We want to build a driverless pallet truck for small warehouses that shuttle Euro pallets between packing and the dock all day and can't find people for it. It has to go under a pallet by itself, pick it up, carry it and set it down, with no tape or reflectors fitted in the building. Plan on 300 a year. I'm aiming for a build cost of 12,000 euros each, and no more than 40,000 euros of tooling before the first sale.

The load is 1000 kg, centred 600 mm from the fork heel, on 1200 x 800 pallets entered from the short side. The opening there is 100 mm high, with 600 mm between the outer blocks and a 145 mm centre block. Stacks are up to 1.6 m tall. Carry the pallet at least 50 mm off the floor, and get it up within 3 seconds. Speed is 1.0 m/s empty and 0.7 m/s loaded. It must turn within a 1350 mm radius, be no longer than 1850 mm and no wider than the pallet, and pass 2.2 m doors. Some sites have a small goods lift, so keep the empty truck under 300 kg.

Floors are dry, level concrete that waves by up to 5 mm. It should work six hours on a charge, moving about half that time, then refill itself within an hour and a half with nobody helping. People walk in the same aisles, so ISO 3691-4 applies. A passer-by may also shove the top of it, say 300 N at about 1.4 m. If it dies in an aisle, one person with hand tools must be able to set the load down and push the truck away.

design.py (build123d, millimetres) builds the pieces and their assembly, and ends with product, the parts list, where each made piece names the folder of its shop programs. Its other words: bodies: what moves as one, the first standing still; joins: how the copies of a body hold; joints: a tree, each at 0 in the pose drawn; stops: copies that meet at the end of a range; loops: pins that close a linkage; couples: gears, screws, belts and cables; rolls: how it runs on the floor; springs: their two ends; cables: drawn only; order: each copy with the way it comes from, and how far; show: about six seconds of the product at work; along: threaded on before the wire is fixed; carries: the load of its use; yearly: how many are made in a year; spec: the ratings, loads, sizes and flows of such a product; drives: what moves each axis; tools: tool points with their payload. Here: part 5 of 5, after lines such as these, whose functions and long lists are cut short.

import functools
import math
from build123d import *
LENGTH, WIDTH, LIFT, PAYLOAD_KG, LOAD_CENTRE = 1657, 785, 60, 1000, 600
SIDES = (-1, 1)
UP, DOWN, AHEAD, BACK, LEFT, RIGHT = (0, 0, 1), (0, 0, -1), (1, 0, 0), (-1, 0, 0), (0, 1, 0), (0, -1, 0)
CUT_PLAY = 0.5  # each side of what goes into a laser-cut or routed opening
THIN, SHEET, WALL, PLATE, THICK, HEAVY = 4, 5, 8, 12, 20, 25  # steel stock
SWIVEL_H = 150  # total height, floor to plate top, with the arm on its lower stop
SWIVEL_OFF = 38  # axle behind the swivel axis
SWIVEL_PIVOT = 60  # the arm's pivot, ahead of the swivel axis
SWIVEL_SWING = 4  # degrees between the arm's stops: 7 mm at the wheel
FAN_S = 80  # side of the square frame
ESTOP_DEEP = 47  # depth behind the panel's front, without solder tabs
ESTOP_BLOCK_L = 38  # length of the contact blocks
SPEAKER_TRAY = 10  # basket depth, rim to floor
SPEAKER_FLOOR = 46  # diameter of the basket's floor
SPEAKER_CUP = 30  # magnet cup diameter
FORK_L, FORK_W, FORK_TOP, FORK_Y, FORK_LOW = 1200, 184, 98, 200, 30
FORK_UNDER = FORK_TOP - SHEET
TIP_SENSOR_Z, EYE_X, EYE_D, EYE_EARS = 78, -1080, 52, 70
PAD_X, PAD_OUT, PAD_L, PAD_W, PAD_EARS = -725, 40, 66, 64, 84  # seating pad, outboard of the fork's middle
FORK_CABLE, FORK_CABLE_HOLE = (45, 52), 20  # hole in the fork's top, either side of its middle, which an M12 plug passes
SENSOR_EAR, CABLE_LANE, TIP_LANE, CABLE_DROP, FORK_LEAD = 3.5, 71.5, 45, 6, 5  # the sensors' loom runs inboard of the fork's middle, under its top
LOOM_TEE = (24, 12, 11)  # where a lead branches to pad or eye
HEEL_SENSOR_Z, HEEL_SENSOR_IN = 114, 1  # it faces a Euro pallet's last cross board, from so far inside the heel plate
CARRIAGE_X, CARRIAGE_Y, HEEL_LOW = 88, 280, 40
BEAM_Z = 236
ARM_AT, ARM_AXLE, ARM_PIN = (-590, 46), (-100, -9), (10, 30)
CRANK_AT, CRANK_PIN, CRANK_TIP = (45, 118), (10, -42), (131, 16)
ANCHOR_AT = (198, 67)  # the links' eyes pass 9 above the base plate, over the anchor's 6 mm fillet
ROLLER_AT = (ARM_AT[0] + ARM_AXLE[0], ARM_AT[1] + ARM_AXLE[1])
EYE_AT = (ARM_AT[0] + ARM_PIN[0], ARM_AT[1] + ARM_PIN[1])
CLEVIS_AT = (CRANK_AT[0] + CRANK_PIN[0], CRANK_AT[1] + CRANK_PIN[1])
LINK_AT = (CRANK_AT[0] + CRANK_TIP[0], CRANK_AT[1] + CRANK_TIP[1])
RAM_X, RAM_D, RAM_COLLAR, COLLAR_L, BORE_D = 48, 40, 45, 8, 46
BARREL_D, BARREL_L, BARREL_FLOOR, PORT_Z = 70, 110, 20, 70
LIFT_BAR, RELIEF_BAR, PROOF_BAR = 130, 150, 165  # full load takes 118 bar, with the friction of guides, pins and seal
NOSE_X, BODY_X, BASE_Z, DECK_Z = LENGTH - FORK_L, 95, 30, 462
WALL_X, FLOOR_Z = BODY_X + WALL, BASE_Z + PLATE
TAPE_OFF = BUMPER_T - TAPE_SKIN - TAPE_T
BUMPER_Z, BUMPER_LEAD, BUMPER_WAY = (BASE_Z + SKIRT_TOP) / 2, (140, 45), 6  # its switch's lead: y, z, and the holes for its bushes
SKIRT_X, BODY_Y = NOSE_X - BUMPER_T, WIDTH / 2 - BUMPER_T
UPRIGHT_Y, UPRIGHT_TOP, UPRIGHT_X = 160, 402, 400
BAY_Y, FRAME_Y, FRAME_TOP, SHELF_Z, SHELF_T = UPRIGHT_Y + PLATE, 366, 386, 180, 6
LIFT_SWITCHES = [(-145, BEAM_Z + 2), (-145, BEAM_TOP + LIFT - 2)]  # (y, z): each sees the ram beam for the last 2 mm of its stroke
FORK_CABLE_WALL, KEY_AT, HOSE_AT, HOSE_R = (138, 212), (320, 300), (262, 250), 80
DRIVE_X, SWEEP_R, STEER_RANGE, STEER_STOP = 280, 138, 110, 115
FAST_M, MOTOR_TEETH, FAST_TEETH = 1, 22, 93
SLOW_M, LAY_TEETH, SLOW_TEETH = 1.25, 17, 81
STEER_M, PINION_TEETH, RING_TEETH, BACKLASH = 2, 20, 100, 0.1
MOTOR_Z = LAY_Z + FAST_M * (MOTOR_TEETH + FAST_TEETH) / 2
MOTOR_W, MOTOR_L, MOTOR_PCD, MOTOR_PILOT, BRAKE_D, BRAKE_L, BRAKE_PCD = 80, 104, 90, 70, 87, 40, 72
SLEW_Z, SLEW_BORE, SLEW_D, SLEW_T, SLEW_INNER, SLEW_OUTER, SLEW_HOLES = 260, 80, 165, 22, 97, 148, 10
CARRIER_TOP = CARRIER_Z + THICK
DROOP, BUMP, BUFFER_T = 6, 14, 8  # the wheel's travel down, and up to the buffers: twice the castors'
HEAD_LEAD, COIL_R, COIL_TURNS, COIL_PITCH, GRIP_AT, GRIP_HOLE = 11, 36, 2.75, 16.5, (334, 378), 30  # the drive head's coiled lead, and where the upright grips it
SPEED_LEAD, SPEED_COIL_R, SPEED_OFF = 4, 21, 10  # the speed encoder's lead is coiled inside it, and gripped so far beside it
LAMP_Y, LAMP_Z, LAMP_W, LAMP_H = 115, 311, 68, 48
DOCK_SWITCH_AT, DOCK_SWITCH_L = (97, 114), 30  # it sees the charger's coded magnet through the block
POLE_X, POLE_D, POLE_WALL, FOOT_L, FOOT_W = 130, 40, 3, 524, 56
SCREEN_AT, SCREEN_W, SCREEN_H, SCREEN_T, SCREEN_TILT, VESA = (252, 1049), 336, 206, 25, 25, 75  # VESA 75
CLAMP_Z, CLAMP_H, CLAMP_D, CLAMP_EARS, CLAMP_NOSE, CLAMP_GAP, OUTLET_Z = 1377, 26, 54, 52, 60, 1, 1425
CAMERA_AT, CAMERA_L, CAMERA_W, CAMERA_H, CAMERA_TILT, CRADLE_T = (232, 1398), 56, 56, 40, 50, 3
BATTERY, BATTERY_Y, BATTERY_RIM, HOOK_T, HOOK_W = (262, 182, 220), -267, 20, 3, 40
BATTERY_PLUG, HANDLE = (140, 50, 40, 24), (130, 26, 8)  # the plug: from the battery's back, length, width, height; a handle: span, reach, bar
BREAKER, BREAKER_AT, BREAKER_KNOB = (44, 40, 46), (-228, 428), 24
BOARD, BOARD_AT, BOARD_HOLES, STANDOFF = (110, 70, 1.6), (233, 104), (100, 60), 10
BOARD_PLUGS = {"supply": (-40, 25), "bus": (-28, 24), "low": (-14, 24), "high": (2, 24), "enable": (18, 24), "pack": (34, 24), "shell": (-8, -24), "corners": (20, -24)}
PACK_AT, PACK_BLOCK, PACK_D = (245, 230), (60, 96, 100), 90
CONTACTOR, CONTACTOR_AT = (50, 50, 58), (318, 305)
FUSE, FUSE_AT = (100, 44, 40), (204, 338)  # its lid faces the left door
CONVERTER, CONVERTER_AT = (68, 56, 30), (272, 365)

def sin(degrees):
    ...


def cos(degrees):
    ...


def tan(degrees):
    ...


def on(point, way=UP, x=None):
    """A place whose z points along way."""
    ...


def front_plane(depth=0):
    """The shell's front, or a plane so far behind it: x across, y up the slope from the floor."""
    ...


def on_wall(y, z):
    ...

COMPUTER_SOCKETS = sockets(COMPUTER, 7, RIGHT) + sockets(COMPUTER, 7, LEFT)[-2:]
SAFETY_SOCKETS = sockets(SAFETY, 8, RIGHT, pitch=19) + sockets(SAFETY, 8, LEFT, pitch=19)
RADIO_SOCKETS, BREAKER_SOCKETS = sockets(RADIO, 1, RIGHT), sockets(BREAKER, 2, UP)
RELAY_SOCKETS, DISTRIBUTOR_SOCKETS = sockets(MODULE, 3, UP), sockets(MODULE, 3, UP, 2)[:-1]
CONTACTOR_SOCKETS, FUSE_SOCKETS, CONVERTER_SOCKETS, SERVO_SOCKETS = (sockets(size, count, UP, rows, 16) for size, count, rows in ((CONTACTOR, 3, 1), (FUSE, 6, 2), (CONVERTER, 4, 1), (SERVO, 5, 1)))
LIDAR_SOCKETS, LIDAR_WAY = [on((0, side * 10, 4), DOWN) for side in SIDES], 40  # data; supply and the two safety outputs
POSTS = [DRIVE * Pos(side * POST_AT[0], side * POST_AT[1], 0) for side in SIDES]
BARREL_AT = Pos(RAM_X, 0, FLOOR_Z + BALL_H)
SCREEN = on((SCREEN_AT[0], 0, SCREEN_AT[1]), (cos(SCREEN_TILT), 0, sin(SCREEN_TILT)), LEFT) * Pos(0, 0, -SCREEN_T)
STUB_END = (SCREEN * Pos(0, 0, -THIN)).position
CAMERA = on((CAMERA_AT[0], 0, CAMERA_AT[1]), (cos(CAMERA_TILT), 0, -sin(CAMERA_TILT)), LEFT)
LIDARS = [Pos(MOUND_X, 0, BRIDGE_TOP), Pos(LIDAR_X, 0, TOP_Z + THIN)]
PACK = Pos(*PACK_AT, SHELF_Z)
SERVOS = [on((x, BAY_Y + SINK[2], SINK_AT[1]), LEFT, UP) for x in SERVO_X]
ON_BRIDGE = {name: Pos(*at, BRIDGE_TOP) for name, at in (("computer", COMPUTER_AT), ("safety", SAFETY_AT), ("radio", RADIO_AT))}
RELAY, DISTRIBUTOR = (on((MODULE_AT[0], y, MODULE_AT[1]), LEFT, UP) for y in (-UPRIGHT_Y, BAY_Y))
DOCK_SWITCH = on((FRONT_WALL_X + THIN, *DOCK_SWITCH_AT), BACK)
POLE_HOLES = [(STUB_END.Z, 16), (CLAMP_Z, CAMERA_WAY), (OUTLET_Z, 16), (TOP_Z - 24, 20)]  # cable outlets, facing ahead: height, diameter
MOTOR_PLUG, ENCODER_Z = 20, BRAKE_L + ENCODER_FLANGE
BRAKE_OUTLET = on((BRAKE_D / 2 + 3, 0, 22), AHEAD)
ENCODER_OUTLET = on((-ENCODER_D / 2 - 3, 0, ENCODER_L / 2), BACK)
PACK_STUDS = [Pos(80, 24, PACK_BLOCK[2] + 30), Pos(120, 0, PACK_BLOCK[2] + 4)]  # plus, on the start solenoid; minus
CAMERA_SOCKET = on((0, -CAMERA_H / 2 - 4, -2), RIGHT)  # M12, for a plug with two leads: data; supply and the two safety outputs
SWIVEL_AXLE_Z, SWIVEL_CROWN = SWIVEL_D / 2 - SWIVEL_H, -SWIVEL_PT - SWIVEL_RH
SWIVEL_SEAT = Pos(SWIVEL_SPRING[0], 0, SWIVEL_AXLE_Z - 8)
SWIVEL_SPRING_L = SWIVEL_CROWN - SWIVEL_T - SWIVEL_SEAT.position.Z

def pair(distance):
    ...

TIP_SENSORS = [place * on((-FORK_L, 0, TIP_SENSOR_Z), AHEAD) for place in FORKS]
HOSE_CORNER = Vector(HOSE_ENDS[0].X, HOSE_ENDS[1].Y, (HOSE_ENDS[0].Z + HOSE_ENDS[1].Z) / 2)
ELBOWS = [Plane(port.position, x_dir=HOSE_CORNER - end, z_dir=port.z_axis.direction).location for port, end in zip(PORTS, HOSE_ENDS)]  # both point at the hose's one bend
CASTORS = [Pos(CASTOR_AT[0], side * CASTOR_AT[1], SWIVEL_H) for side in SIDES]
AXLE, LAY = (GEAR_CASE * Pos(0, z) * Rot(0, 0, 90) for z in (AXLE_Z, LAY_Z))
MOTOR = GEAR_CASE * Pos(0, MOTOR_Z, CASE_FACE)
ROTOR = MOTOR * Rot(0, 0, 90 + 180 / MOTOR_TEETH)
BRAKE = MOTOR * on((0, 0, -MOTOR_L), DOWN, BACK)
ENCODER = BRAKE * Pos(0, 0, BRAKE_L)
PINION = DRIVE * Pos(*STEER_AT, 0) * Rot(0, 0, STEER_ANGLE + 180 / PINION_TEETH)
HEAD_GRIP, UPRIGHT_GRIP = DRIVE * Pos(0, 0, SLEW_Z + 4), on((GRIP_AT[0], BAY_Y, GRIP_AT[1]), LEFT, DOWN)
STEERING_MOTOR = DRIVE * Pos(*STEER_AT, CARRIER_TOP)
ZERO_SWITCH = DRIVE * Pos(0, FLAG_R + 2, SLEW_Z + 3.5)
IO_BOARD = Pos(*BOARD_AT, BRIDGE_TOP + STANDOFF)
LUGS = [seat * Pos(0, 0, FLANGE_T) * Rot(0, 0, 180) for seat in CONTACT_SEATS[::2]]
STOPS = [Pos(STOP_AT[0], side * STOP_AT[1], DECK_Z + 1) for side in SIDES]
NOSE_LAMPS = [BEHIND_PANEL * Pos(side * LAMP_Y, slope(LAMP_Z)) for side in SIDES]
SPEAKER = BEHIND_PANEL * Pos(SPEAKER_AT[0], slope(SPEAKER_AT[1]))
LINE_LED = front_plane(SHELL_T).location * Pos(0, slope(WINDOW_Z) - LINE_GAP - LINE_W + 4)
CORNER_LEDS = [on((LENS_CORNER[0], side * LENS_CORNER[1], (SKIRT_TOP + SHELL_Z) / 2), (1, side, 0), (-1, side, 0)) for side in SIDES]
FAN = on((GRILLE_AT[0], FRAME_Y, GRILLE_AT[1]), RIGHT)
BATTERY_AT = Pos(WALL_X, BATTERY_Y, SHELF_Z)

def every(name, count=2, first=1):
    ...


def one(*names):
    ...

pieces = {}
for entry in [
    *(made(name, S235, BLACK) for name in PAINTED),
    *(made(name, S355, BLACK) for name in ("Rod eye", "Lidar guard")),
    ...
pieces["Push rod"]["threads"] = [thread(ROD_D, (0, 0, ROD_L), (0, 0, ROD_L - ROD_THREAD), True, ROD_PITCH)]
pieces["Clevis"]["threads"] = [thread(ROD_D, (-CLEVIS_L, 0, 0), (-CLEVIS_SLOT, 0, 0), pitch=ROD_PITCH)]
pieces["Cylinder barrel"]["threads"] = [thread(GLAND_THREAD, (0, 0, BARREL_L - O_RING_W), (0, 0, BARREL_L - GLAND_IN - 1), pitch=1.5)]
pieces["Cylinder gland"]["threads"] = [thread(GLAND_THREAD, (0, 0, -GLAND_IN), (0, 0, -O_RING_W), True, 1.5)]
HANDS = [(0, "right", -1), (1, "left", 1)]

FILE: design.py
def of(k, name, count=1, first=1):
    """The copies of a piece that belong to the right (0) or left (1) fork."""
    return every(name, count, first + k * count)


def axis_at(at, side):
    return {"at": [at[0], side * FORK_Y, at[1]], "axis": list(LEFT)}


def spot(place):
    return [round(v, 3) for v in place.position]


FORK_FRAME = [*one("Right fork", "Left fork", "Heel plate", "Ram beam"), *every("Tip plate"), *every("Tip rim"), *every("Fork doubler", 4), *every("Sleeve plate"),
              *every("Crank rib", 4), *every("Carriage cheek"), *every("Guide sleeve")]
bodies = {
    "chassis": ["Base plate-1"],
    "forks": [*FORK_FRAME, *every("Guide bush", 4), *every("Tip sensor"), *every("Tip sensor nut"), *every("Heel sensor"), *every("Switch nut", 2, 4), *every("Cable clip", 10), *every("Loom tee", 4), *every("Pallet eye"), *every("Seating pad"), *every("Sensor screw", 8), *every("Crank pivot"),
              *every("Fork grommet"), *every("Big circlip"), *every("Arm pivot"), *every("Pivot screw"), *one("Piston", "Ram screw"), "Ball washer-2", "Ball seat-2", "Ram pad-2"],
    "carrier": [*one("Drive carrier", "Slewing ring outer", "Steering motor", "Proximity switch", "Switch nut", "Rescue screw"), *every("Outer ring screw", SLEW_HOLES), *every("Steering screw", 4), *every("Carrier slider"),
                *every("Slider bush", 4), *every("Buffer"), *every("Stop pin", 2, 2)],
    "drive head": [*one("Gear case", "Gear lid", "Main bearing outer", "Lid bearing outer", "Shaft seal", "Traction motor", "Brake", "Speed encoder", "Turntable", "Flag screw", "Slewing ring inner", "Pinion bearing", "Stop pin", "Head grip"),
                   *every("Lid screw", 6), *every("Dowel"), *every("Diamond pin"), *every("Layshaft bearing outer"), *every("Motor screw", 4), *every("Brake screw", 3), *every("Case screw", 4),
                   *every("Inner ring screw", SLEW_HOLES)],
    "drive wheel": one("Drive axle", "Axle gear", "Axle spacer", "Wheel key", "Gear key", "Main bearing inner", "Lid bearing inner", "Wheel hub", "Drive tyre", "Wheel washer", "Wheel screw"),
    "layshaft": [*one("Layshaft", "Layshaft gear", "Layshaft key", "Layshaft shim"), *every("Layshaft bearing inner")],
    "rotor": [*one("Traction rotor", "Motor pinion", "Motor key", "Brake disc", "Brake key", "Encoder hub"), *every("Set screw")],
    "steering pinion": one("Steering output", "Steering key", "Steering pinion", "Pinion washer", "Pinion screw"),
}
joints = [
    {"name": "lift", "type": "slide", "on": "chassis", "moves": "forks", "at": [RAM_X, 0, BEAM_Z], "axis": list(UP), "range": [0, LIFT]},
    {"name": "suspension", "type": "slide", "on": "chassis", "moves": "carrier", "at": [DRIVE_X, 0, CARRIER_TOP], "axis": list(UP), "range": [-DROOP, BUMP]},
    {"name": "steering", "type": "hinge", "on": "carrier", "moves": "drive head", "at": [DRIVE_X, 0, SLEW_Z], "axis": list(UP), "range": [-STEER_STOP, STEER_STOP]},  # the controller uses STEER_RANGE of it
    {"name": "steering pinion", "type": "hinge", "on": "carrier", "moves": "steering pinion", "at": spot(STEERING_MOTOR), "axis": list(UP)},
    {"name": "traction", "type": "hinge", "on": "drive head", "moves": "drive wheel", "at": spot(AXLE), "axis": list(LEFT)},
    {"name": "layshaft", "type": "hinge", "on": "drive head", "moves": "layshaft", "at": spot(LAY), "axis": list(LEFT)},
    {"name": "rotor", "type": "hinge", "on": "drive head", "moves": "rotor", "at": spot(MOTOR), "axis": list(LEFT)},
]
stops = [{"joint": "lift", "at": 0, "between": ["Guide sleeve-1", "Base plate-1"]}, {"joint": "lift", "at": LIFT, "between": ["Piston-1", "Cylinder gland-1"]},
         {"joint": "suspension", "at": -DROOP, "between": ["Carrier slider-1", "Base plate-1"]}, {"joint": "suspension", "at": BUMP, "between": ["Buffer-1", "Bridge-1"]},
         {"joint": "steering", "at": -STEER_STOP, "between": ["Stop pin-1", "Stop pin-2"]}, {"joint": "steering", "at": STEER_STOP, "between": ["Stop pin-1", "Stop pin-3"]}]
loops, springs, wheels = [], [], [["traction", "Drive tyre-1"]]

for k, hand, side in HANDS:
    crank, link, rod, arm, roller, castor, swing, wheel = (f"{hand} {word}" for word in ("crank", "link", "rod", "arm", "roller", "castor", "castor arm", "castor wheel"))
    bodies |= {
        crank: of(k, "Bell crank") + of(k, "Big bush") + of(k, "Small bush") + of(k, "Small bush", first=3),
        link: of(k, "Link plate", 2) + of(k, "Link shim") + of(k, "Link shim", first=3) + [name for first in (3, 5) for piece in ("Link pin", "Small circlip") for name in of(k, piece, first=first)],
        rod: [name for piece in ("Push rod", "Rod eye", "Clevis", "Rod lock nut", "Link pin", "Small circlip") for name in of(k, piece)] + of(k, "Small bush", 2, 7),
        arm: [name for piece in ("Arm tube", "Rod pin", "Roller axle", "Roller spacer") for name in of(k, piece)] + of(k, "Arm plate", 2) + of(k, "Big bush", 2, 3)
        + of(k, "Small circlip", first=7) + of(k, "Big circlip", first=3) + of(k, "Roller bearing inner", 2) + of(k, "Roller shim", 2),
        roller: of(k, "Roller hub") + of(k, "Roller tyre") + of(k, "Roller bearing outer", 2),
        castor: of(k, "Castor fork") + of(k, "Castor spring"),
        swing: of(k, "Castor arm"),
        wheel: of(k, "Castor wheel"),
    }
    joints += [{"name": name, "type": "hinge", "on": base, "moves": name, **axis_at(at, side)}
               for name, base, at in ((crank, "forks", CRANK_AT), (link, crank, LINK_AT), (rod, crank, CLEVIS_AT), (arm, "forks", ARM_AT), (roller, arm, ROLLER_AT))]
    joints += [{"name": castor, "type": "hinge", "on": "chassis", "moves": castor, "at": spot(CASTORS[k]), "axis": list(UP)},
               {"name": swing, "type": "hinge", "on": castor, "moves": swing, "at": spot(CASTORS[k] * Pos(SWIVEL_PIVOT, 0, SWIVEL_AXLE_Z)), "axis": list(LEFT), "range": [0, SWIVEL_SWING]},
               {"name": wheel, "type": "hinge", "on": swing, "moves": wheel, "at": spot(CASTORS[k] * Pos(-SWIVEL_OFF, 0, SWIVEL_AXLE_Z)), "axis": list(LEFT)}]
    stops += [{"joint": swing, "at": angle, "between": of(k, "Castor arm") + of(k, "Castor fork")} for angle in (0, SWIVEL_SWING)]
    springs += [{"copy": f"Suspension spring-{k + 1}", "from": ["carrier", spot(POSTS[k] * Pos(0, 0, CARRIER_TOP))], "to": ["chassis", spot(POSTS[k] * Pos(0, 0, UPRIGHT_TOP))]},
                {"copy": f"Castor spring-{k + 1}", "from": [swing, spot(CASTORS[k] * SWIVEL_SEAT)], "to": [castor, spot(CASTORS[k] * SWIVEL_SEAT * Pos(0, 0, SWIVEL_SPRING_L))]}]
    loops += [{"between": [link, "chassis"], **axis_at(ANCHOR_AT, side)}, {"between": [rod, arm], **axis_at(EYE_AT, side)}]
    wheels += [[roller, *of(k, "Roller tyre")], [wheel, *of(k, "Castor wheel")]]


def join(how, host, guests):
    return [[guest, host, how] for guest in guests]


def join_pairs(how, hosts, guests):
    return [[guest, host, how] for host, guest in zip(hosts, guests, strict=True)]


def twice(names):
    return [name for name in names for _ in SIDES]


BOTH_FORKS, FRAMES, SHELVES, LENSES = one("Right fork", "Left fork"), one("Right side frame", "Left side frame"), one("Battery shelf", "Pump shelf"), one("Right corner lens", "Left corner lens")
joins = [  # all welds are MAG fillets, made before the coat
    *join("weld", "Base plate-1", [*one("Rear wall", "Front wall", "Skirt"), *every("Upright"), *every("Link anchor"), *FRAMES, *every("Tongue rib"), "Wall tie-1"]),
    *join("weld", "Rear wall-1", [*every("Upright"), *FRAMES, *every("Tongue rib"), *one("Hood", "Hood backing", "Wall tie", "Guide bracket")]),
    *join("weld", "Wall tie-1", every("Upright")),
    *join("weld", "Drive carrier-1", every("Carrier slider")),
    *(pair for hosts in (every("Upright"), FRAMES) for guests in (SHELVES, every("Castor plate")) for pair in join_pairs("weld", hosts, guests)),
    *(pair for guests in (every("Tip plate"), every("Tip rim"), every("Sleeve plate"), every("Carriage cheek")) for pair in join_pairs("weld", BOTH_FORKS, guests)),
    *(pair for guests in (every("Fork doubler", 4), every("Crank rib", 4)) for pair in join_pairs("weld", twice(BOTH_FORKS), guests)),
    *join_pairs("weld", every("Tip plate"), every("Tip rim")),
    *join("weld", "Heel plate-1", [*BOTH_FORKS, "Ram beam-1", *every("Crank rib", 4), *every("Carriage cheek"), *every("Sleeve plate")]),
    *join("weld", "Ram beam-1", [*every("Guide sleeve"), *every("Carriage cheek")]),
    *join_pairs("weld", every("Sleeve plate"), every("Guide sleeve")),
    *join_pairs("weld", twice(every("Arm tube")), every("Arm plate", 4)),
    *join_pairs("weld", every("Push rod"), every("Rod eye")),
    *join("weld", "Mast foot-1", ["Pole-1", *every("Pole rib"), *every("Hoop half")]),
    *join("weld", "Pole-1", [*every("Pole rib"), *one("Hoop hub", "Top plate")]),
    *join("weld", "Hoop hub-1", [*every("Hoop half"), "Screen stub-1"]),
    ["Screen plate-1", "Screen stub-1", "weld"], *join("weld", "Top plate-1", one("Right top rim", "Left top rim")),
    *join_pairs("press", twice(every("Guide sleeve")), every("Guide bush", 4)),
    *join_pairs("press", every("Bell crank") * 2 + every("Link anchor") + twice(every("Rod eye")), every("Small bush", 10)),
    *join_pairs("press", every("Bell crank") + twice(every("Arm tube")), every("Big bush", 6)),
    *join_pairs("press", twice(every("Roller hub")), every("Roller bearing outer", 4)),
    *join_pairs("overmould", every("Roller hub") + ["Wheel hub-1"], every("Roller tyre") + ["Drive tyre-1"]),
    *join("press", "Gear case-1", ["Shaft seal-1", *every("Dowel"), *every("Diamond pin")]),  # the bearings' outer rings slide in their seats
    ["Pinion bearing-1", "Gear lid-1", "press"],
    *join("press", "Drive axle-1", one("Main bearing inner", "Lid bearing inner", "Axle gear")),
    *join("press", "Layshaft-1", [*every("Layshaft bearing inner"), "Layshaft gear-1"]),
    *join("press", "Traction rotor-1", one("Brake disc", "Encoder hub")),  # light fits; the key and the flat carry the torque
    *join_pairs("press", twice(every("Carrier slider")), every("Slider bush", 4)),
    *join_pairs("press", one("Turntable", "Drive carrier", "Drive carrier"), every("Stop pin", 3)),
    # grommets and plugs are pushed in, and hold by their lips
    *join_pairs("press", one("Pole", "Pole", "Pole", "Hoop hub", "Camera cradle", "Nose panel"), one("Pole plug", "Outlet plug", "Lidar grommet", "Screen grommet", "Camera grommet", "Rescue plug")),
    *join_pairs("press", BOTH_FORKS + twice(["Rear wall-1"]) + ["Pole-1"], every("Fork grommet", 4) + ["Cable bush-1"]),
    *join_pairs("press", ["Turntable-1", "Upright-2", "Skirt-1", "Bumper rail-1"], one("Head grip", "Upright grip") + every("Bumper bush")),
    *join("clamp", "Pole-1", one("Clamp front", "Clamp back")),
    *join("glue", "Shell-1", ["Nose panel-1", *every("Shell hanger", 4)]),
    *join("glue", "Nose panel-1", [*one("Line lens", "Speaker gasket", "Window trim"), *every("Nose lamp")]),
    ["Line LED-1", "Line lens-1", "glue"],
    *join("glue", "Skirt-1", LENSES),
    *join_pairs("glue", LENSES, every("Corner LED")),
    *join_pairs("glue", every("Carrier slider"), every("Buffer")),
    *(pair for k, fork in enumerate(BOTH_FORKS) for pair in join("glue", fork, of(k, "Cable clip", 5))),
    *join_pairs("glue", ["Right fork-1", "Tip plate-1", "Left fork-1", "Tip plate-2"], every("Loom tee", 4)),
    *join_pairs("glue", every("Upright"), every("Edge trim")),
]


def put(names, way=UP, travel=60, **more):
    return {"put": [names] if isinstance(names, str) else list(names), "from": [round(v, 4) for v in way], "travel": travel, **more}


def led(names, *moves):
    """A piece that comes in by several straight moves, given from its place outward."""
    return {"put": [names] if isinstance(names, str) else list(names), "path": [list(move) for move in moves]}


def group(name, first, *steps):
    return {"group": name, "steps": [{"put": [first] if isinstance(first, str) else first}, *steps]}


def bearing(name, k=1):
    return [f"{name} bearing inner-{k}", f"{name} bearing outer-{k}"]


def cast_on(names):
    return {"put": names, "in_place": "poured"}


def linkage_steps(k, hand, side):
    """One fork's linkage, built on the bench."""
    out, back = (0, side, 0), (0, -side, 0)
    near, far = 2 * k + 1, 2 * k + 2  # of a pair in this fork: toward -y, toward +y; bushes and bearings run the other way
    return [
        group(f"{hand} wheel arm", of(k, "Arm tube"), put(f"Arm plate-{near}", RIGHT), put(f"Arm plate-{far}", LEFT),
              put(f"Big bush-{2 + near}", LEFT, 30), put(f"Big bush-{2 + far}", RIGHT, 30)),
        group(f"{hand} load roller", of(k, "Roller hub"), cast_on(of(k, "Roller tyre")), put(bearing("Roller", near), LEFT, 20),
              put(of(k, "Roller spacer"), RIGHT, 90), put(bearing("Roller", far), RIGHT, 20), put(f"Roller shim-{near}", LEFT, 10), put(f"Roller shim-{far}", RIGHT, 10)),
        group(f"{hand} push rod", of(k, "Push rod"), put(of(k, "Rod eye"), BACK), put(f"Small bush-{6 + near}", LEFT, 25), put(f"Small bush-{6 + far}", RIGHT, 25),
              put(of(k, "Rod lock nut"), AHEAD), put(of(k, "Clevis"), AHEAD)),
        group(f"{hand} bell crank", of(k, "Bell crank"), put(of(k, "Big bush") + of(k, "Small bush") + of(k, "Small bush", first=3), out, 30)),
        group(f"{hand} linkage", f"@{hand} wheel arm", put(f"@{hand} load roller", BACK, 80), put(of(k, "Roller axle"), out, 130), put(of(k, "Big circlip", first=3), back, 10),
              put(f"@{hand} push rod"), put(of(k, "Rod pin"), out, 130), put(of(k, "Small circlip", first=7), back, 10),
              put(f"@{hand} bell crank"), put(of(k, "Link pin"), back), put(of(k, "Small circlip"), out, 10),
              put(of(k, "Link plate", 2), AHEAD), put(of(k, "Link pin", first=3), back), put(of(k, "Link shim"), out, 10), put(of(k, "Small circlip", first=3), out, 10)),
    ]


def sided(name, way=1, travel=60, count=1, first=1):
    """A step for each side: from outboard (1) or from the middle (-1)."""
    return [put(of(k, name, count, first), (0, way * side, 0), travel) for k, _, side in HANDS]


FRONT_NORMAL, SCREEN_NORMAL = tuple(front_plane().z_dir), (cos(SCREEN_TILT), 0, sin(SCREEN_TILT))
INSIDE = tuple(-v for v in FRONT_NORMAL)
RAIL_WAYS = [(3, 1, RIGHT), (3, 4, LEFT), (4, 7, AHEAD)]
order = [
    # the chassis weldment
    {"put": ["Base plate-1"]}, put(every("Link anchor")), put("Rear wall-1"), put(every("Tongue rib")), put("Wall tie-1"), put("Guide bracket-1", BACK), put(every("Upright"), AHEAD, 340),
    put(FRAMES, UP, 360), put(every("Castor plate"), AHEAD, 170), put("Front wall-1", AHEAD), put(SHELVES, UP, 240), put("Hood backing-1", AHEAD), put("Hood-1", UP, 420), put("Skirt-1", AHEAD, 360),
    *sided("Small bush", -1, 70, first=5),
    # the lift cylinder
    group("gland", "Cylinder gland-1", *({"put": [name], "in_place": "opened"} for name in (*one("Piston seal", "Wiper", "Gland ring"), *every("Wear ring"))),  # sprung into their grooves
          put("Piston-1", DOWN, 100)),
    group("cylinder", "Cylinder barrel-1", put("@gland", UP, 100)),
    put("Ball seat-1", UP, 10), put("Ball washer-1", UP, 10), led("@cylinder", (0, 0, 10), (-120, 0, 0)), put("Ram pad-1", DOWN, 10), put("Barrel screw-1", DOWN, 40),
    put("Ball washer-2", UP, 10), put("Ball seat-2", UP, 10), led("Hose elbow-1", (110, 0, 0), (0, 0, 380)),
    # the fork frame with its linkage
    *(step for hand in HANDS for step in linkage_steps(*hand)),
    *(group(f"{hand} heel sensor", of(k, "Heel sensor"), put(of(k, "Switch nut", first=4), BACK, 15)) for k, hand, _ in HANDS),
    group("fork frame", "Heel plate-1", put(BOTH_FORKS, DOWN, 80), put(every("Tip plate"), BACK), put(every("Tip rim"), DOWN), put(every("Fork doubler", 4), DOWN, 70),
          put(every("Sleeve plate"), AHEAD, 90), put(every("Crank rib", 4), AHEAD, 90), put(every("Carriage cheek"), AHEAD, 90), put("Ram beam-1"), put(every("Guide sleeve"), UP, 230),
          put(["Guide bush-1", "Guide bush-3"], DOWN, 35), put(["Guide bush-2", "Guide bush-4"], UP, 35),
          put(every("Fork grommet"), UP, 15), put(every("Tip sensor"), BACK), put(every("Tip sensor nut"), AHEAD, 42), *(put(f"@{hand} heel sensor", AHEAD, 90) for _, hand, _ in HANDS),
          put(every("Pallet eye") + every("Seating pad") + every("Cable clip", 10) + every("Loom tee", 4), DOWN, 70), put(every("Sensor screw", 8), DOWN, 20),
          put("@right linkage", DOWN, 170), put("@left linkage", DOWN, 170), *sided("Arm pivot", 1, 190), put(every("Pivot screw"), DOWN, 20),
          *sided("Crank pivot", 1, 120), *sided("Big circlip", -1, 10)),
    put(every("Proximity switch", 2, 2), BACK), put(every("Switch nut", 2, 2), AHEAD, 45), put("@fork frame", BACK, 240), put("Ram pad-2", UP, 10), put("Ram screw-1", UP, 50),
    put(every("Guide shaft"), UP, 390), put(every("Guide washer"), DOWN, 10), put(every("Guide screw"), DOWN, 20),
    *sided("Link pin", 1, 220, first=5), *sided("Link shim", -1, first=3), *sided("Small circlip", -1, first=5),  # these two from the open drive bay
    *(put([f"Castor {part}-{k}" for part in ("top", "fork", "arm", "spring", "wheel")], DOWN, SWIVEL_H) for k in (1, 2)), put(every("Castor screw", 8), DOWN, 25),
    # electrics on the chassis
    put("Key switch-1", BACK, 50), put("Key switch nut-1", AHEAD, 40), put(every("Fork grommet", 2, 3), AHEAD, 15),
    put(one("Converter", "Isolator"), AHEAD, 340), put(every("Unit screw", 4), AHEAD, 15), put("Dock switch-1", AHEAD, 40), put("Switch nut-6", BACK, 30),
    group("contacts", "Contact block-1", put(every("Charging contact"), AHEAD), put(every("Contact sleeve", 4), BACK, 20), put(every("Contact lug"), BACK, 10),
          put(every("Contact washer", 4), BACK, 10), put(every("Contact screw", 4), BACK, 30)),
    put("@contacts", AHEAD), put(every("Block screw"), BACK),
    led("Power pack-1", (0, 0, 12), (330, 0, 0)), put(every("Pack screw"), UP, 20), put("Hose elbow-2", RIGHT, 60),
    put(one("Contactor", "Fuse"), UP, 60), put(every("Unit screw", 2, 5), UP, 300), put(every("Unit screw", 2, 7), UP, 70),
    group("drives", "Heat plate-1", put(every("Servo drive"), LEFT), put(every("Unit screw", 4, 9), LEFT, 15)),
    put("@drives", AHEAD, 320), put(every("Heat plate screw"), LEFT, 60), put("Upright grip-1", LEFT, 20),
    put(one("Charge relay", "Distributor"), AHEAD), put(every("Unit screw", 4, 13), LEFT, 15),
    group("fan", one("Fan", "Fan rotor", "Fan leads"), put(every("Fan nut"), BACK, 12), put(every("Fan nut", 2, 3), AHEAD, 12)),
    put("@fan", UP, 160), put(every("Fan screw", 4), LEFT, 15),
    put(every("Stop disc")), *(put(of(k, "Stop body") + of(k, "Stop button")) for k, _, _ in HANDS), put(every("Stop nut"), DOWN, 20), put(every("Stop contacts"), DOWN, 12),
    # the drive unit
    group("wheel", "Wheel hub-1", cast_on(["Drive tyre-1"])),
    group("axle", "Drive axle-1", put("Gear key-1", UP, 10), put("Axle gear-1", RIGHT), put(bearing("Lid"), RIGHT, 15), put(bearing("Main"), LEFT, 80)),
    group("layshaft set", "Layshaft-1", put("Layshaft key-1", UP, 10), put("Layshaft gear-1", RIGHT, 35), put("Layshaft shim-1", RIGHT, 15),
          put(bearing("Layshaft"), LEFT, 15), put(bearing("Layshaft", 2), RIGHT, 15)),
    group("gear train", "@axle", put("@layshaft set")),  # meshed on the bench, and slid into the case as one
    group("lid", "Gear lid-1", put("Pinion bearing-1", LEFT, 15)),
    group("motor", one("Traction motor", "Traction rotor"), put(one("Motor key", "Brake key"), ROTOR.x_axis.direction, 15), put("Motor pinion-1", RIGHT, 35),
          put(every("Set screw"), -ROTOR.x_axis.direction, 15)),
    group("steering gear", one("Steering motor", "Steering output"), put("Steering key-1", PINION.x_axis.direction, 10), put("Steering pinion-1", DOWN, 40),
          put("Pinion washer-1", DOWN, 15), put("Pinion screw-1", DOWN, 25)),
    group("carrier set", "Drive carrier-1", put(every("Carrier slider"), UP, 260), put(["Slider bush-1", "Slider bush-3"], DOWN, 30), put(["Slider bush-2", "Slider bush-4"], UP, 30),
          put(every("Buffer"), UP, 10), put(every("Stop pin", 2, 2), UP, 40)),
    group("drive unit", "Gear case-1", put("Shaft seal-1", LEFT, 15), put("@gear train", RIGHT, 130), put("Axle spacer-1", LEFT, 70),
          put(one("Dowel", "Diamond pin"), RIGHT, 15), put("@lid", RIGHT, 30), put(every("Lid screw", 6), RIGHT, 30), put("Wheel key-1", UP, 10), put("@wheel", LEFT), put("Wheel washer-1", LEFT, 15),
          put("Wheel screw-1", LEFT, 25), put("@motor", LEFT, 80), put(every("Motor screw", 4), LEFT, 120), put(one("Brake", "Brake disc"), LEFT),
          put(one("Speed encoder", "Encoder hub"), LEFT, 20), put(every("Brake screw", 3), LEFT),
          put(["Dowel-2", "Diamond pin-2"], UP, 15), put("Turntable-1"), put(every("Case screw", 4) + one("Flag screw", "Stop pin", "Head grip"), UP, 30), put(one("Slewing ring inner", "Slewing ring outer")),
          put(every("Inner ring screw", SLEW_HOLES), UP, 30), put("@carrier set", UP, 260), put(every("Outer ring screw", SLEW_HOLES), UP, 30),
          put("@steering gear", UP, 70), put(every("Steering screw", 4), UP, 20), put("Proximity switch-1", UP, 45), put("Switch nut-1", UP, 20)),
    put("@drive unit", UP, 470), put(every("Suspension spring"), UP, 110), put(every("Suspension post"), UP, 380),
    group("bridge", "Bridge-1", put(one("Lidar", "Lidar window", "Lidar light")), put(every("Lidar screw", 4), DOWN, 25),
          put(every("Standoff", 4), UP, 15), put("IO board-1", UP, 15), put(every("Board screw", 4), UP, 15)),
    put("@bridge"), put(every("Bridge screw", 6), UP, 30), put("Rescue screw-1", UP, 140), put(every("Edge trim"), UP, 20),
    put(one("Computer", "Safety controller", "Radio")), put(every("Unit screw", 8, 17), UP, 45),
    put("Battery-1", AHEAD, 340), put(every("Battery hook")), put(every("Hook screw"), UP, 15),
    # the mast
    group("mast", "Mast foot-1", put("Pole-1"), put(every("Pole rib")), put("Hoop hub-1", UP, 830), put(every("Hoop half")), put("Screen stub-1", AHEAD), put("Screen plate-1", SCREEN_NORMAL),
          put("Top plate-1"), put("Right top rim-1", DOWN), put("Left top rim-1", DOWN), put("Pole plug-1", UP, 20), put(one("Outlet plug", "Lidar grommet", "Cable bush"), AHEAD, 10),
          put("Screen grommet-1", AHEAD, 90),
          put("Lidar guard-1"), put([f"{name}-2" for name in ("Lidar", "Lidar window", "Lidar light")], AHEAD, 130), put(every("Lidar screw", 4, 5), DOWN, 45),
          put("Clamp front-1", AHEAD), put("Clamp back-1", BACK), put(every("Clamp screw"), BACK, 25), put("Camera cradle-1", AHEAD), put(every("Cradle screw"), AHEAD, 15),
          put("Camera grommet-1", AHEAD, 10), put("Camera-1", AHEAD), *sided("Tilt screw", 1, 15), put("Screen-1", SCREEN_NORMAL), put(every("Screen screw", 4), tuple(-v for v in SCREEN_NORMAL), 15)),
    put("@mast"), put(every("Foot screw", 8), UP, 30),
    # covers, last on and first off
    *(group(f"{hand} corner lamp", LENSES[k], put(of(k, "Corner LED"), (-cos(45), -side * sin(45), 0), 10)) for k, hand, side in HANDS),
    *(led(f"@{hand} corner lamp", (0, 0, 14), (60, side * 60, 0)) for _, hand, side in HANDS),
    group("shell", "Shell-1", put("Nose panel-1", (-cos(45), 0, -sin(45))), put("Window trim-1", (cos(45), 0, sin(45)), 15), put("Rescue plug-1", UP, 10),
          put("Line lens-1", FRONT_NORMAL, 10), put("Line LED-1", INSIDE, 10), put(every("Nose lamp"), INSIDE, 20),
          put(one("Speaker", "Speaker cone", "Speaker gasket", "Speaker terminals"), INSIDE, 20),
          put(["Shell hanger-1", "Shell hanger-3"], DOWN), put(["Shell hanger-2", "Shell hanger-4"], BACK)),
    led("@shell", (0, 0, 100), (420, 0, 0)), *sided("Hanger screw", 1, 15, 2), put("Right door-1", RIGHT, 20), put("Left door-1", LEFT, 20), *sided("Door screw", 1, 15, 4),
    *(put(every("Rail spacer", count, first), way, 10) for count, first, way in RAIL_WAYS), put("Bumper bush-1", AHEAD, 10), put("Bumper rail-1", DOWN, 30),
    *(put(every("Rail screw", count, first), way, 15) for count, first, way in RAIL_WAYS), put("Bumper bush-2", AHEAD, 10),
    {"put": one("Bumper", "Bumper switch"), "in_place": "opened"},  # its lips are spread and rolled over the rail
]


# Cables, tied to the walls that they run along
def bent(radius, corners):
    """(body, point, direction) along a run whose corners are bent to a radius; a corner that isn't on the chassis is (body, corner)."""
    held = [c if isinstance(c[0], str) else ("chassis", c) for c in corners]
    points = [Vector(*p) for _, p in held]
    ways = [(b - a).normalized() for a, b in zip(points, points[1:])]
    through = [(held[0][0], points[0], ways[0])]
    for (body, _), point, before, after in zip(held[1:], points[1:], ways, ways[1:]):
        reach = radius * tan(before.get_angle(after) / 2)
        through += [(body, point - before * reach, before), (body, point + after * reach, after)] if reach > 0.1 else [(body, point, after)]
    return through + [(held[-1][0], points[-1], ways[-1])]


def cable(d, colour, through):
    return {"d": d, "finish": f"{colour} rubber", "through": [[body, [round(v, 2) for v in p], [round(v, 4) for v in way]] for body, p, way in through]}


def lead(d, colour, *corners):
    return cable(d, colour, bent(BEND * d, corners))


def out_of(place, reach):
    """A socket's mouth, and the first corner so far in front of it."""
    return [tuple(place.position), tuple((place * Pos(0, 0, reach)).position)]


def into(place, reach):
    return out_of(place, reach)[::-1]


def riding(body, corners):
    return [(body, corner) for corner in corners]


def mounted(place, mouths):
    return [place * mouth for mouth in mouths]


BEND = 3.2  # a cable's radius, in diameters
BATTERY_PLUS, BATTERY_MINUS, CHARGE_PLUS, CHARGE_MINUS = (BATTERY_AT * on((x, BATTERY[1] / 2 - 4 - share * BATTERY_PLUG[2], BATTERY[2] + BATTERY_PLUG[3] / 2), way)
                                                          for x, way in ((BATTERY_PLUG[0], BACK), (sum(BATTERY_PLUG[:2]), AHEAD)) for share in (0.75, 0.25))
BATTERY_BUS = BATTERY_AT * Pos(BATTERY_PLUG[0] + BATTERY_PLUG[1] / 2, BATTERY[1] / 2 - 4 - BATTERY_PLUG[2] / 2, BATTERY[2] + BATTERY_PLUG[3])
ISOLATOR_OUT, ISOLATOR_IN = mounted(on_wall(*BREAKER_AT), BREAKER_SOCKETS)
MAIN_IN, MAIN_OUT, MAIN_COIL = mounted(Pos(*CONTACTOR_AT, SHELF_Z), CONTACTOR_SOCKETS)
FUSES = dict(zip(("control", "steering", "traction", "pump", "switched", "link", "control minus", "steering minus", "traction minus", "pump minus", "minus", "plus"),
                 mounted(Pos(*FUSE_AT, SHELF_Z), FUSE_SOCKETS)))
CONVERTER_OUT, CONVERTER_FAN, CONVERTER_MINUS, CONVERTER_PLUS = mounted(on_wall(*CONVERTER_AT), CONVERTER_SOCKETS)
KEY_IN, KEY_OUT = (on((BODY_X + 42, KEY_AT[0], KEY_AT[1] + z), AHEAD) for z in pair(5))
STEER_DRIVE, WHEEL_DRIVE = (dict(zip(("plus", "minus", "motor", "switch", "safety"), mounted(place, SERVO_SOCKETS))) for place in SERVOS)
PUMP_PLUS, PUMP_MINUS = mounted(PACK, PACK_STUDS)
RELAY_CONTACT, RELAY_COIL, RELAY_BATTERY = mounted(RELAY, RELAY_SOCKETS)
BRANCHES = dict(zip(("in", "board", "safety", "mast scanner", "computer"), mounted(DISTRIBUTOR, DISTRIBUTOR_SOCKETS)))
SAFETY_TO = dict(zip(("right stop", "right fork", "camera", "scanner", "enable", "computer", "charge relay", "dock",
                      "left fork", "left stop", "steering", "traction", "contactor", "encoder", "supply", "bumper"), mounted(ON_BRIDGE["safety"], SAFETY_SOCKETS)))
COMPUTER_TO = dict(zip(("deck scanner", "mast scanner", "screen", "camera", "battery", "board", "supply", "safety", "radio"), mounted(ON_BRIDGE["computer"], COMPUTER_SOCKETS)))
PLUGS = {name: IO_BOARD * Pos(*at, BOARD[2]) for name, at in BOARD_PLUGS.items()}
SWITCH_ENDS = [on_wall(*at) * Pos(0, 0, CARRIAGE_X + 52 - WALL_X) for at in LIFT_SWITCHES]
STOP_ENDS = [place * on((0, -side * ESTOP_BLOCK_L / 2, 8 - ESTOP_DEEP), (0, -side, 0)) for place, side in zip(STOPS, SIDES)]
LAMP_RIGHT, LAMP_LEFT, LAMP_FOOT, LAMP_TOP = (on((x, y, -7), way) for x, y, way in (
    (-LAMP_W / 2 - 6, 18, BACK), (LAMP_W / 2 + 6, 18, AHEAD), (-25, -LAMP_H / 2 - 6, RIGHT), (-25, LAMP_H / 2 + 6, LEFT)))
LUG_BARREL = on((18, 0, 3.6), AHEAD)
MAST_LANES = {name: on((POLE_X + x, y, DECK_Z - 12), DOWN)
              for name, x, y in (("scanner", -7, -3.2), ("scanner supply", -7, 3.2), ("camera", 0, -2.1), ("camera field", 0, 2.1), ("screen", 7, 0))}
SPEED_EXIT = UPRIGHT_GRIP * Pos(0, SPEED_OFF, 3)
FORK_ENDS = [on_wall(side * FORK_CABLE_WALL[0], FORK_CABLE_WALL[1]) for side in SIDES]


COIL_LOW, MOTOR_TOP = GRIP_AT[1] - COIL_TURNS * COIL_PITCH, MOTOR_Z + MOTOR_W / 2


def coil(radius, first):
    """A lead's turns about the steering axis, from its first quarter on."""
    quarters = round(4 * COIL_TURNS)
    return [("carrier" if k < quarters / 2 else "chassis", (DRIVE_X - radius * sin(90 * k), radius * cos(90 * k), COIL_LOW + COIL_PITCH * k / 4),
             Vector(-cos(90 * k), -sin(90 * k), COIL_PITCH / math.tau / radius).normalized()) for k in range(first, quarters)]


def head_lead():
    """Motor, encoder and brake in one coiled lead: it is gripped in the turntable and in the upright, and 1 m of it takes the steering's twist and the springs' travel."""
    wide = 2 * COIL_R
    rise = [*riding("drive head", [(DRIVE_X, 0, MOTOR_TOP + 4), (DRIVE_X, 0, SLEW_Z + 7)]),
            *riding("carrier", [(DRIVE_X + x, y, CARRIER_TOP + z) for x, y, z in ((0, 0, 4), (0, -wide, 12), (wide, -wide, 20), (wide, COIL_R, 28))] + [(DRIVE_X, COIL_R, COIL_LOW)])]
    away = [(x, y, GRIP_AT[1]) for x, y in ((DRIVE_X + COIL_R, 0), (DRIVE_X + COIL_R, 50), (GRIP_AT[0], 110), (GRIP_AT[0], 278))] + into(WHEEL_DRIVE["motor"], 54)
    return cable(HEAD_LEAD, "orange", bent(BEND * HEAD_LEAD, rise) + coil(COIL_R, 1) + bent(BEND * HEAD_LEAD, away))


def speed_lead(*outside):
    """The safety encoder's own lead: over the motor, through both grips, and coiled inside the other."""
    start, corner = out_of(ENCODER * ENCODER_OUTLET, 16)
    r, level = SPEED_COIL_R, MOTOR_TOP + 2.5
    rise = [*riding("drive head", [start, corner, (*corner[:2], level), (DRIVE_X, SPEED_OFF, level), (DRIVE_X, SPEED_OFF, SLEW_Z + SLEW_T - 6)]),
            *riding("carrier", [(DRIVE_X, SPEED_OFF, CARRIER_TOP + 12), (DRIVE_X - r, r, COIL_LOW), (DRIVE_X - r, 0, COIL_LOW + COIL_PITCH / 4)])]
    away = [(x, y, GRIP_AT[1]) for x, y in ((DRIVE_X + r, 0), (DRIVE_X + r, 50), (SPEED_EXIT.position.X, 115))]
    return cable(SPEED_LEAD, "yellow", bent(BEND * SPEED_LEAD, rise) + coil(r, 2) + bent(BEND * SPEED_LEAD, away + list(outside)))


def fork_loom(side, *inside):
    """From the safety controller through the rear wall, in a free loop to the heel sensor, down into the fork, and over two tees to pad, eye and tip sensor."""
    wall_y, hole_y, lane_y, tip_y = (side * y for y in (FORK_CABLE_WALL[0], FORK_Y - FORK_CABLE[1], FORK_Y - CABLE_LANE, FORK_Y - TIP_LANE))
    low, half = FORK_UNDER - CABLE_DROP, LOOM_TEE[0] / 2
    loop = bent(BEND * FORK_LEAD, [*inside, (BODY_X - 1, wall_y, FORK_CABLE_WALL[1])]) + [("forks", (FORK_CABLE[0], hole_y, HEEL_SENSOR_Z + half), DOWN)]
    onward = [[(FORK_CABLE[0], hole_y, HEEL_SENSOR_Z - half), (FORK_CABLE[0], hole_y, 74), (-20, lane_y, low), (PAD_X + half, lane_y, low)],
              [(PAD_X - half, lane_y, low), (PAD_X - 80, lane_y, low), (EYE_X + 100, tip_y, low), (EYE_X + half, tip_y, low)],
              [(EYE_X - half, tip_y, low), (EYE_X - 35, tip_y, low), *into(TIP_SENSORS[side > 0] * Pos(0, 0, 45), 30)],
              *([(x, y + side * LOOM_TEE[1] / 2, low), (x, side * (FORK_Y + edge + CUT_PLAY), low)] for x, y, edge in ((PAD_X, lane_y, PAD_OUT - PAD_W / 2), (EYE_X, tip_y, -EYE_D / 2)))]
    return [cable(FORK_LEAD, "grey", loop), *(lead(FORK_LEAD, "grey", *riding("forks", run)) for run in onward)]


def down_mast(name, z, reach):
    """From the level of an outlet down a lane of the pole, and out under the hood."""
    lane = MAST_LANES[name].position
    return [(lane.X, lane.Y, z), out_of(MAST_LANES[name], reach)[1]]


def from_scanner(name, k, reach):
    """From a socket of the mast scanner, under the top plate and down the pole."""
    mouth, z = LIDARS[1] * LIDAR_SOCKETS[k], POLE_HOLES[3][0]
    return [*out_of(mouth, mouth.position.Z - z), (190, MAST_LANES[name].position.Y, z), *down_mast(name, z, reach)]


def from_camera(name, reach):
    """From the camera's plug, through the clamp and down the pole."""
    mouth = Pos(0, MAST_LANES[name].position.Y, 0) * CAMERA * CAMERA_SOCKET
    return [*out_of(mouth, (mouth.position.Z - CLAMP_Z) / cos(CAMERA_TILT)), *down_mast(name, CLAMP_Z, reach)]


# 48 V main rail, 100 A peak, 16 mm2: battery > isolator with 80 A breaker, above it > fuse box > contactor > fuse box. From there each load has its own plus and minus:
#   pump (50 A fuse, 10 mm2; 23 A, 50 A to start; through its start solenoid, and only at rest), traction drive (50 A, 10 mm2; 20 A, 60 A peak), steering drive (25 A, 4 mm2; 11 A, 30 A peak)
# 48 V control rail, 1.5 mm2: 10 A fuse ahead of the contactor > key > converter
# 24 V rail, two cores in each lead: converter, 0.5 A > fan; converter, 10 A (6.5 A drawn), 1.5 mm2 > distributor, and from its electronic fuses, which trip before the rail sags:
#   safety controller (4 A; 2.8 A drawn), computer (3 A; 1.9 A, with screen and radio on its 1 A ports), IO board (2 A; 1.5 A), mast scanner (1 A; 0.3 A)
# Each servo drive has its own lead from the safety controller: CAN, two torque-off channels, and 24 V for logic and brake
# Traction drive: motor, encoder and 24 V holding brake in the coiled lead; the brake's own lead goes on from the motor's plug
# Steering drive: motor with its multi-turn absolute encoder in one lead; the zero switch only checks it
# Safety controller, inputs, each fed from a port limited to 0.5 A: each stop button, safety edge, the deck scanner's protective field, the camera's field (low things ahead,
#   under the scanner's plane), speed encoder, dock switch, and in each fork tip sensor, pad, eye and heel sensor
# Safety controller, outputs: contactor coil, charge relay, both drives' torque (the brake then closes), and the relay that feeds the pump's start and lowering solenoids
#   It watches the speed by its own encoder: 1 m/s empty, 0.7 laden (0.4 m to stop, in a field of 1.2 m), 0.3 forks first (0.1 m to stop, in the tip sensors' 0.3 m)
#   A pallet that the eyes have seen is lifted only when both heel sensors see it home
# Computer: CAN to the safety controller, the IO board and the battery's BMS (charge, temperature, warning before cut-off); both scanners' data, camera, screen, radio
# IO board: lift switches, start and lowering solenoids, corner lamps, and on one plug all that the shell carries: nose lamps, green line, speaker
# Charging contacts, 40 A, 6 mm2: over the charge relay to the battery's fused charge port; the relay closes only while the truck stands and the dock switch sees the charger
cables = [
    # 48 V
    lead(8, "red", *out_of(BATTERY_PLUS, 45), *into(ISOLATOR_IN, 21)),
    lead(8, "red", *out_of(ISOLATOR_OUT, 39), (171, -167, 442), (166, 87, 444), (168, 205, 414), (217, 329, 306), *into(FUSES["plus"], 21)),
    lead(8, "black", *out_of(BATTERY_MINUS, 85), (147, -119, 412), (132, 83, 412), (150, 168, 411), (165, 243, 399), *into(FUSES["minus"], 35)),
    lead(8, "red", *out_of(FUSES["link"], 27), (266, 316, 282), *into(MAIN_IN, 36)),
    lead(8, "red", *out_of(MAIN_OUT, 42), (266, 305, 288), *into(FUSES["switched"], 23)),
    lead(7, "red", *out_of(FUSES["pump"], 21), (306, 281, 341), *into(PUMP_PLUS, 31)),
    lead(7, "black", *out_of(FUSES["pump minus"], 23), (294, 290, 315), *into(PUMP_MINUS, 31)),
    lead(7, "red", *out_of(FUSES["traction"], 25), *into(WHEEL_DRIVE["plus"], 34)),
    lead(7, "black", *out_of(FUSES["traction minus"], 24), *into(WHEEL_DRIVE["minus"], 25)),
    lead(5, "red", *out_of(FUSES["steering"], 19), *into(STEER_DRIVE["plus"], 42)),
    lead(5, "black", *out_of(FUSES["steering minus"], 19), *into(STEER_DRIVE["minus"], 28)),
    lead(3, "red", *out_of(FUSES["control"], 51), *into(KEY_IN, 13)),
    lead(3, "red", *out_of(KEY_OUT, 24), *into(CONVERTER_PLUS, 20)),
    lead(3, "black", *out_of(FUSES["control minus"], 31), *into(CONVERTER_MINUS, 23)),
    lead(6, "red", *out_of(CHARGE_PLUS, 12), (406, -176, 407), (395, -96, 382), *into(RELAY_BATTERY, 15)),
    lead(6, "red", *out_of(RELAY_CONTACT, 17), (399, -79, 175), *into(LUGS[1] * LUG_BARREL, 20)),
    lead(6, "black", *out_of(CHARGE_MINUS, 19), (404, -180, 415), (404, -111, 393), (395, -90, 187), *into(LUGS[0] * LUG_BARREL, 18)),
    # 24 V
    lead(6, "blue", *out_of(CONVERTER_OUT, 12), (260, 245, 345), *into(BRANCHES["in"], 18)),
    lead(4, "blue", *out_of(CONVERTER_FAN, 19), (168, 276, 349), (267, 359, 216), *into(FAN * on((0, -FAN_S / 2 - 12, 2.2), RIGHT), 17)),
    lead(5, "blue", *out_of(BRANCHES["safety"], 10), (355, 279, 417), *into(SAFETY_TO["supply"], 17)),
    lead(5, "blue", *out_of(BRANCHES["computer"], 23), (391, 203, 433), (391, -165, 433), *into(COMPUTER_TO["supply"], 17)),
    lead(4, "blue", *out_of(BRANCHES["board"], 14), (282, 223, 372), (169, 213, 399), *into(PLUGS["supply"], 23)),
    lead(5, "blue", *from_scanner("scanner supply", 1, 26), (162, 193, 407), (256, 229, 362), *into(BRANCHES["mast scanner"], 17)),
    # motors
    head_lead(),
    lead(4, "black", *riding("drive head", [*out_of(BRAKE * BRAKE_OUTLET, 16), (DRIVE_X - 62, 0, MOTOR_TOP + 2.5), (DRIVE_X - MOTOR_PLUG / 2, 0, MOTOR_TOP + 2.5)])),
    lead(7, "orange", *riding("carrier", [*out_of(STEERING_MOTOR * on((0, -158, 44), RIGHT), 27), (115, -92, 344)]), (115, 130, 411), (150, 261, 411), *into(STEER_DRIVE["motor"], 37)),

    lead(4, "grey", *riding("carrier", out_of(ZERO_SWITCH * Pos(0, 0, 50), 24)), (327, 154, 330), (327, 253, 348), *into(STEER_DRIVE["switch"], 29)),
    # safety circuit
    lead(6, "violet", *out_of(SAFETY_TO["traction"], 23), *into(WHEEL_DRIVE["safety"], 52)),
    lead(6, "violet", *out_of(SAFETY_TO["steering"], 25), (195, 274, 416), *into(STEER_DRIVE["safety"], 15)),
    speed_lead(*out_of(SPEED_EXIT, 83), *into(SAFETY_TO["encoder"], 21)),
    lead(4, "yellow", *out_of(SAFETY_TO["contactor"], 12), *into(MAIN_COIL, 8)),
    lead(4, "yellow", *out_of(SAFETY_TO["charge relay"], 10), (406, 142, 417), (409, -74, 348), *into(RELAY_COIL, 8)),
    lead(4, "yellow", *out_of(SAFETY_TO["dock"], 10), (402, 149, 421), (402, 136, 276), *into(DOCK_SWITCH * Pos(0, 0, DOCK_SWITCH_L), 16)),
    lead(4, "yellow", *out_of(SAFETY_TO["enable"], 8), *into(PLUGS["enable"], 17)),
    lead(4, "yellow", *out_of(SAFETY_TO["right stop"], 8), (191, 93, 449), (159, -248, 449), *into(STOP_ENDS[0], 9)),
    lead(4, "yellow", *out_of(SAFETY_TO["left stop"], 26), *into(STOP_ENDS[1], 18)),
    lead(4, "yellow", *out_of(SAFETY_TO["bumper"], 21), (407, 248, 383), (418, 173, 239), *into(on((SKIRT_X + TAPE_OFF, *BUMPER_LEAD), BACK), 36)),
    lead(5, "yellow", *out_of(SAFETY_TO["scanner"], 16), (239, 78, 432), (156, 53, 428), (156, 40, 395), *into(LIDARS[0] * LIDAR_SOCKETS[1], 21)),
    lead(4, "yellow", *from_camera("camera field", 14), *into(SAFETY_TO["camera"], 17)),
    *fork_loom(-1, *out_of(SAFETY_TO["right fork"], 12), (157, 140, 421), (146, -127, 259), *into(FORK_ENDS[0], 10)),
    *fork_loom(1, *out_of(SAFETY_TO["left fork"], 17), (181, 279, 439), (173, 238, 407), (148, 221, 290), *into(FORK_ENDS[1], 14)),
    # computer
    lead(5, "violet", *out_of(SAFETY_TO["computer"], 10), (319, 113, 432), *into(COMPUTER_TO["safety"], 10)),
    lead(4, "violet", *out_of(COMPUTER_TO["board"], 14), (370, -162, 440), (370, -60, 435), (319, 53, 437), (287, 108, 451), *into(PLUGS["bus"], 22)),
    lead(4, "violet", *out_of(COMPUTER_TO["battery"], 9), *into(BATTERY_BUS, 16)),
    lead(4, "blue", *out_of(COMPUTER_TO["radio"], 8), *into(ON_BRIDGE["radio"] * RADIO_SOCKETS[0], 54)),
    lead(6, "blue", *out_of(LIDARS[0] * LIDAR_SOCKETS[0], 22), (156, -46, 396), (157, -161, 420), *into(COMPUTER_TO["deck scanner"], 23)),
    lead(6, "blue", *from_scanner("scanner", 0, 20), (218, -167, 421), *into(COMPUTER_TO["mast scanner"], 22)),
    lead(4, "blue", *from_camera("camera", 17), (220, -161, 418), *into(COMPUTER_TO["camera"], 14)),
    lead(5, "blue", *out_of(SCREEN * on((0, 0, 4), DOWN), 4 + THIN), *down_mast("screen", STUB_END.Z, 18), (147, -19, 432), (195, -119, 432), (219, -167, 437), *into(COMPUTER_TO["screen"], 20)),
    # IO board
    lead(4, "grey", *out_of(PLUGS["low"], 20), (157, 105, 420), *into(SWITCH_ENDS[0], 14)),
    lead(4, "grey", *out_of(PLUGS["high"], 17), (157, 101, 425), (157, -44, 320), *into(SWITCH_ENDS[1], 14)),
    lead(4, "grey", *out_of(PLUGS["pack"], 24), (245, 268, 452), *into(PACK * Pos(0, 24, PACK_BLOCK[2] + 20), 8)),
    lead(4, "grey", *(tuple((PACK * Pos(x, 24, PACK_BLOCK[2] + 12)).position) for x in (15, 48))),  # on to the start solenoid
    lead(5, "white", *out_of(PLUGS["shell"], 18), (363, 165, 439), (407, 164, 417), *into(NOSE_LAMPS[1] * LAMP_TOP, 22)),
    lead(4, "white", *(tuple((lamp * mouth).position) for lamp, mouth in zip(NOSE_LAMPS, (LAMP_LEFT, LAMP_RIGHT)))),
    lead(4, "white", *out_of(NOSE_LAMPS[1] * LAMP_LEFT, 8), (395, 214, 317), (391, 214, 338), *into(SPEAKER * on((0, -(SPEAKER_FLOOR + SPEAKER_CUP) / 4, -SPEAKER_TRAY - 1.3), DOWN), 10)),
    lead(4, "green", *out_of(NOSE_LAMPS[1] * LAMP_FOOT, 9), *into(LINE_LED * on((150, 0, -2), DOWN), 17)),
    lead(4, "green", *out_of(PLUGS["corners"], 21), (381, 202, 446), (420, 259, 292), (426, 299, 157), *into(CORNER_LEDS[1] * on((4, 0, -2), DOWN), 12)),
    lead(4, "green", *out_of(CORNER_LEDS[1] * on((-4, 0, -2), DOWN), 10), (422, 251, 142), (422, -258, 142), *into(CORNER_LEDS[0] * on((0, 0, -2), DOWN), 11)),
    # hydraulic hose EN 857 2SC DN6, 400 bar, in one bend between its swaged ends; it stands among the cables
    cable(13, "black", bent(HOSE_R, [spot(ELBOWS[1] * Pos(22, 0, 31)), tuple(HOSE_CORNER), spot(ELBOWS[0] * Pos(22, 0, 31))])),
]

TRACTION_RATIO, STEER_RATIO = FAST_TEETH / MOTOR_TEETH * SLOW_TEETH / LAY_TEETH, 35 * RING_TEETH / PINION_TEETH
RAM_AREA, TRACTION_PEAK = math.pi * RAM_D ** 2 / 4, 135
product = {
    "name": "Driverless pallet truck, 1000 kg",
    "yearly": 300,
    "pieces": pieces,
    "bodies": bodies,
    "joins": joins,
    "joints": joints,
    "loops": loops,
    "stops": stops,
    "couples": [{"follows": "layshaft", "drive": "traction", "ratio": -SLOW_TEETH / LAY_TEETH, "between": ["Layshaft-1", "Axle gear-1"]},
                {"follows": "rotor", "drive": "layshaft", "ratio": -FAST_TEETH / MOTOR_TEETH, "between": ["Motor pinion-1", "Layshaft gear-1"]},
                {"follows": "steering pinion", "drive": "steering", "ratio": -RING_TEETH / PINION_TEETH, "between": ["Steering pinion-1", "Turntable-1"]}],
    "springs": springs,
    "rolls": {"along": list(AHEAD), "wheels": wheels, "driven_by": "traction"},
    "drives": [  # motor torque x ratio x efficiency; pressure x area
        {"joint": "traction", "by": one("Traction motor", "Traction rotor"), "rated": round(2.39 * TRACTION_RATIO * 0.94), "peak": TRACTION_PEAK, "speed": round(3000 * 6 / TRACTION_RATIO), "brake": True},
        {"joint": "steering", "by": one("Steering motor", "Steering output"), "rated": round(1.27 * STEER_RATIO * 0.85), "peak": 380, "speed": round(3000 * 6 / STEER_RATIO)},
        {"joint": "lift", "by": one("Cylinder barrel", "Piston"), "rated": round(LIFT_BAR / 10 * RAM_AREA), "peak": round(RELIEF_BAR / 10 * RAM_AREA), "speed": 30,
         "brake": True}],
    "tools": [{"on": fork, "at": [-LOAD_CENTRE, side * FORK_Y, FORK_TOP], "payload_kg": PAYLOAD_KG / 2} for fork, side in zip(BOTH_FORKS, SIDES)],  # the rated 1000 kg, half on each fork
    "carries": [{"on": BOTH_FORKS, "newtons": round(9.81 * PAYLOAD_KG)}],
    "cables": cables,
    "order": order,
    "show": [{"move": {"traction": -900}, "seconds": 1.6},
             {"move": {"lift": LIFT}, "seconds": 2},
             {"light": True, "seconds": 0.3},
             {"move": {"traction": 0}, "seconds": 1.8},
             {"move": {"steering": STEER_RANGE}, "seconds": 1.1},
             {"move": {"steering": 0}, "seconds": 1.1},
             {"move": {"lift": 0}, "seconds": 1}],
    "spec": {"size": [LENGTH, WIDTH, None], "grams": 250000,
             "volts": 48, "watts": 2100, "run_hours": 6,
             "loads": [{"in": "Cylinder barrel-1", "bar": PROOF_BAR}, {"joint": "traction", "newton_metres": TRACTION_PEAK},
                       {"on": "Pole-1", "newtons": 300, "way": list(BACK), "at": [POLE_X + POLE_D / 2, 0, CLAMP_Z]}],  # a shove at shoulder height
             "flows": [{"of": "hydraulic oil", "bar": PROOF_BAR, "in": spot(ELBOWS[0] * Pos(20, 0, 31)), "out": spot(BARREL_AT * Pos(0, 0, BARREL_FLOOR + 1)), "bore": 6}]},
}
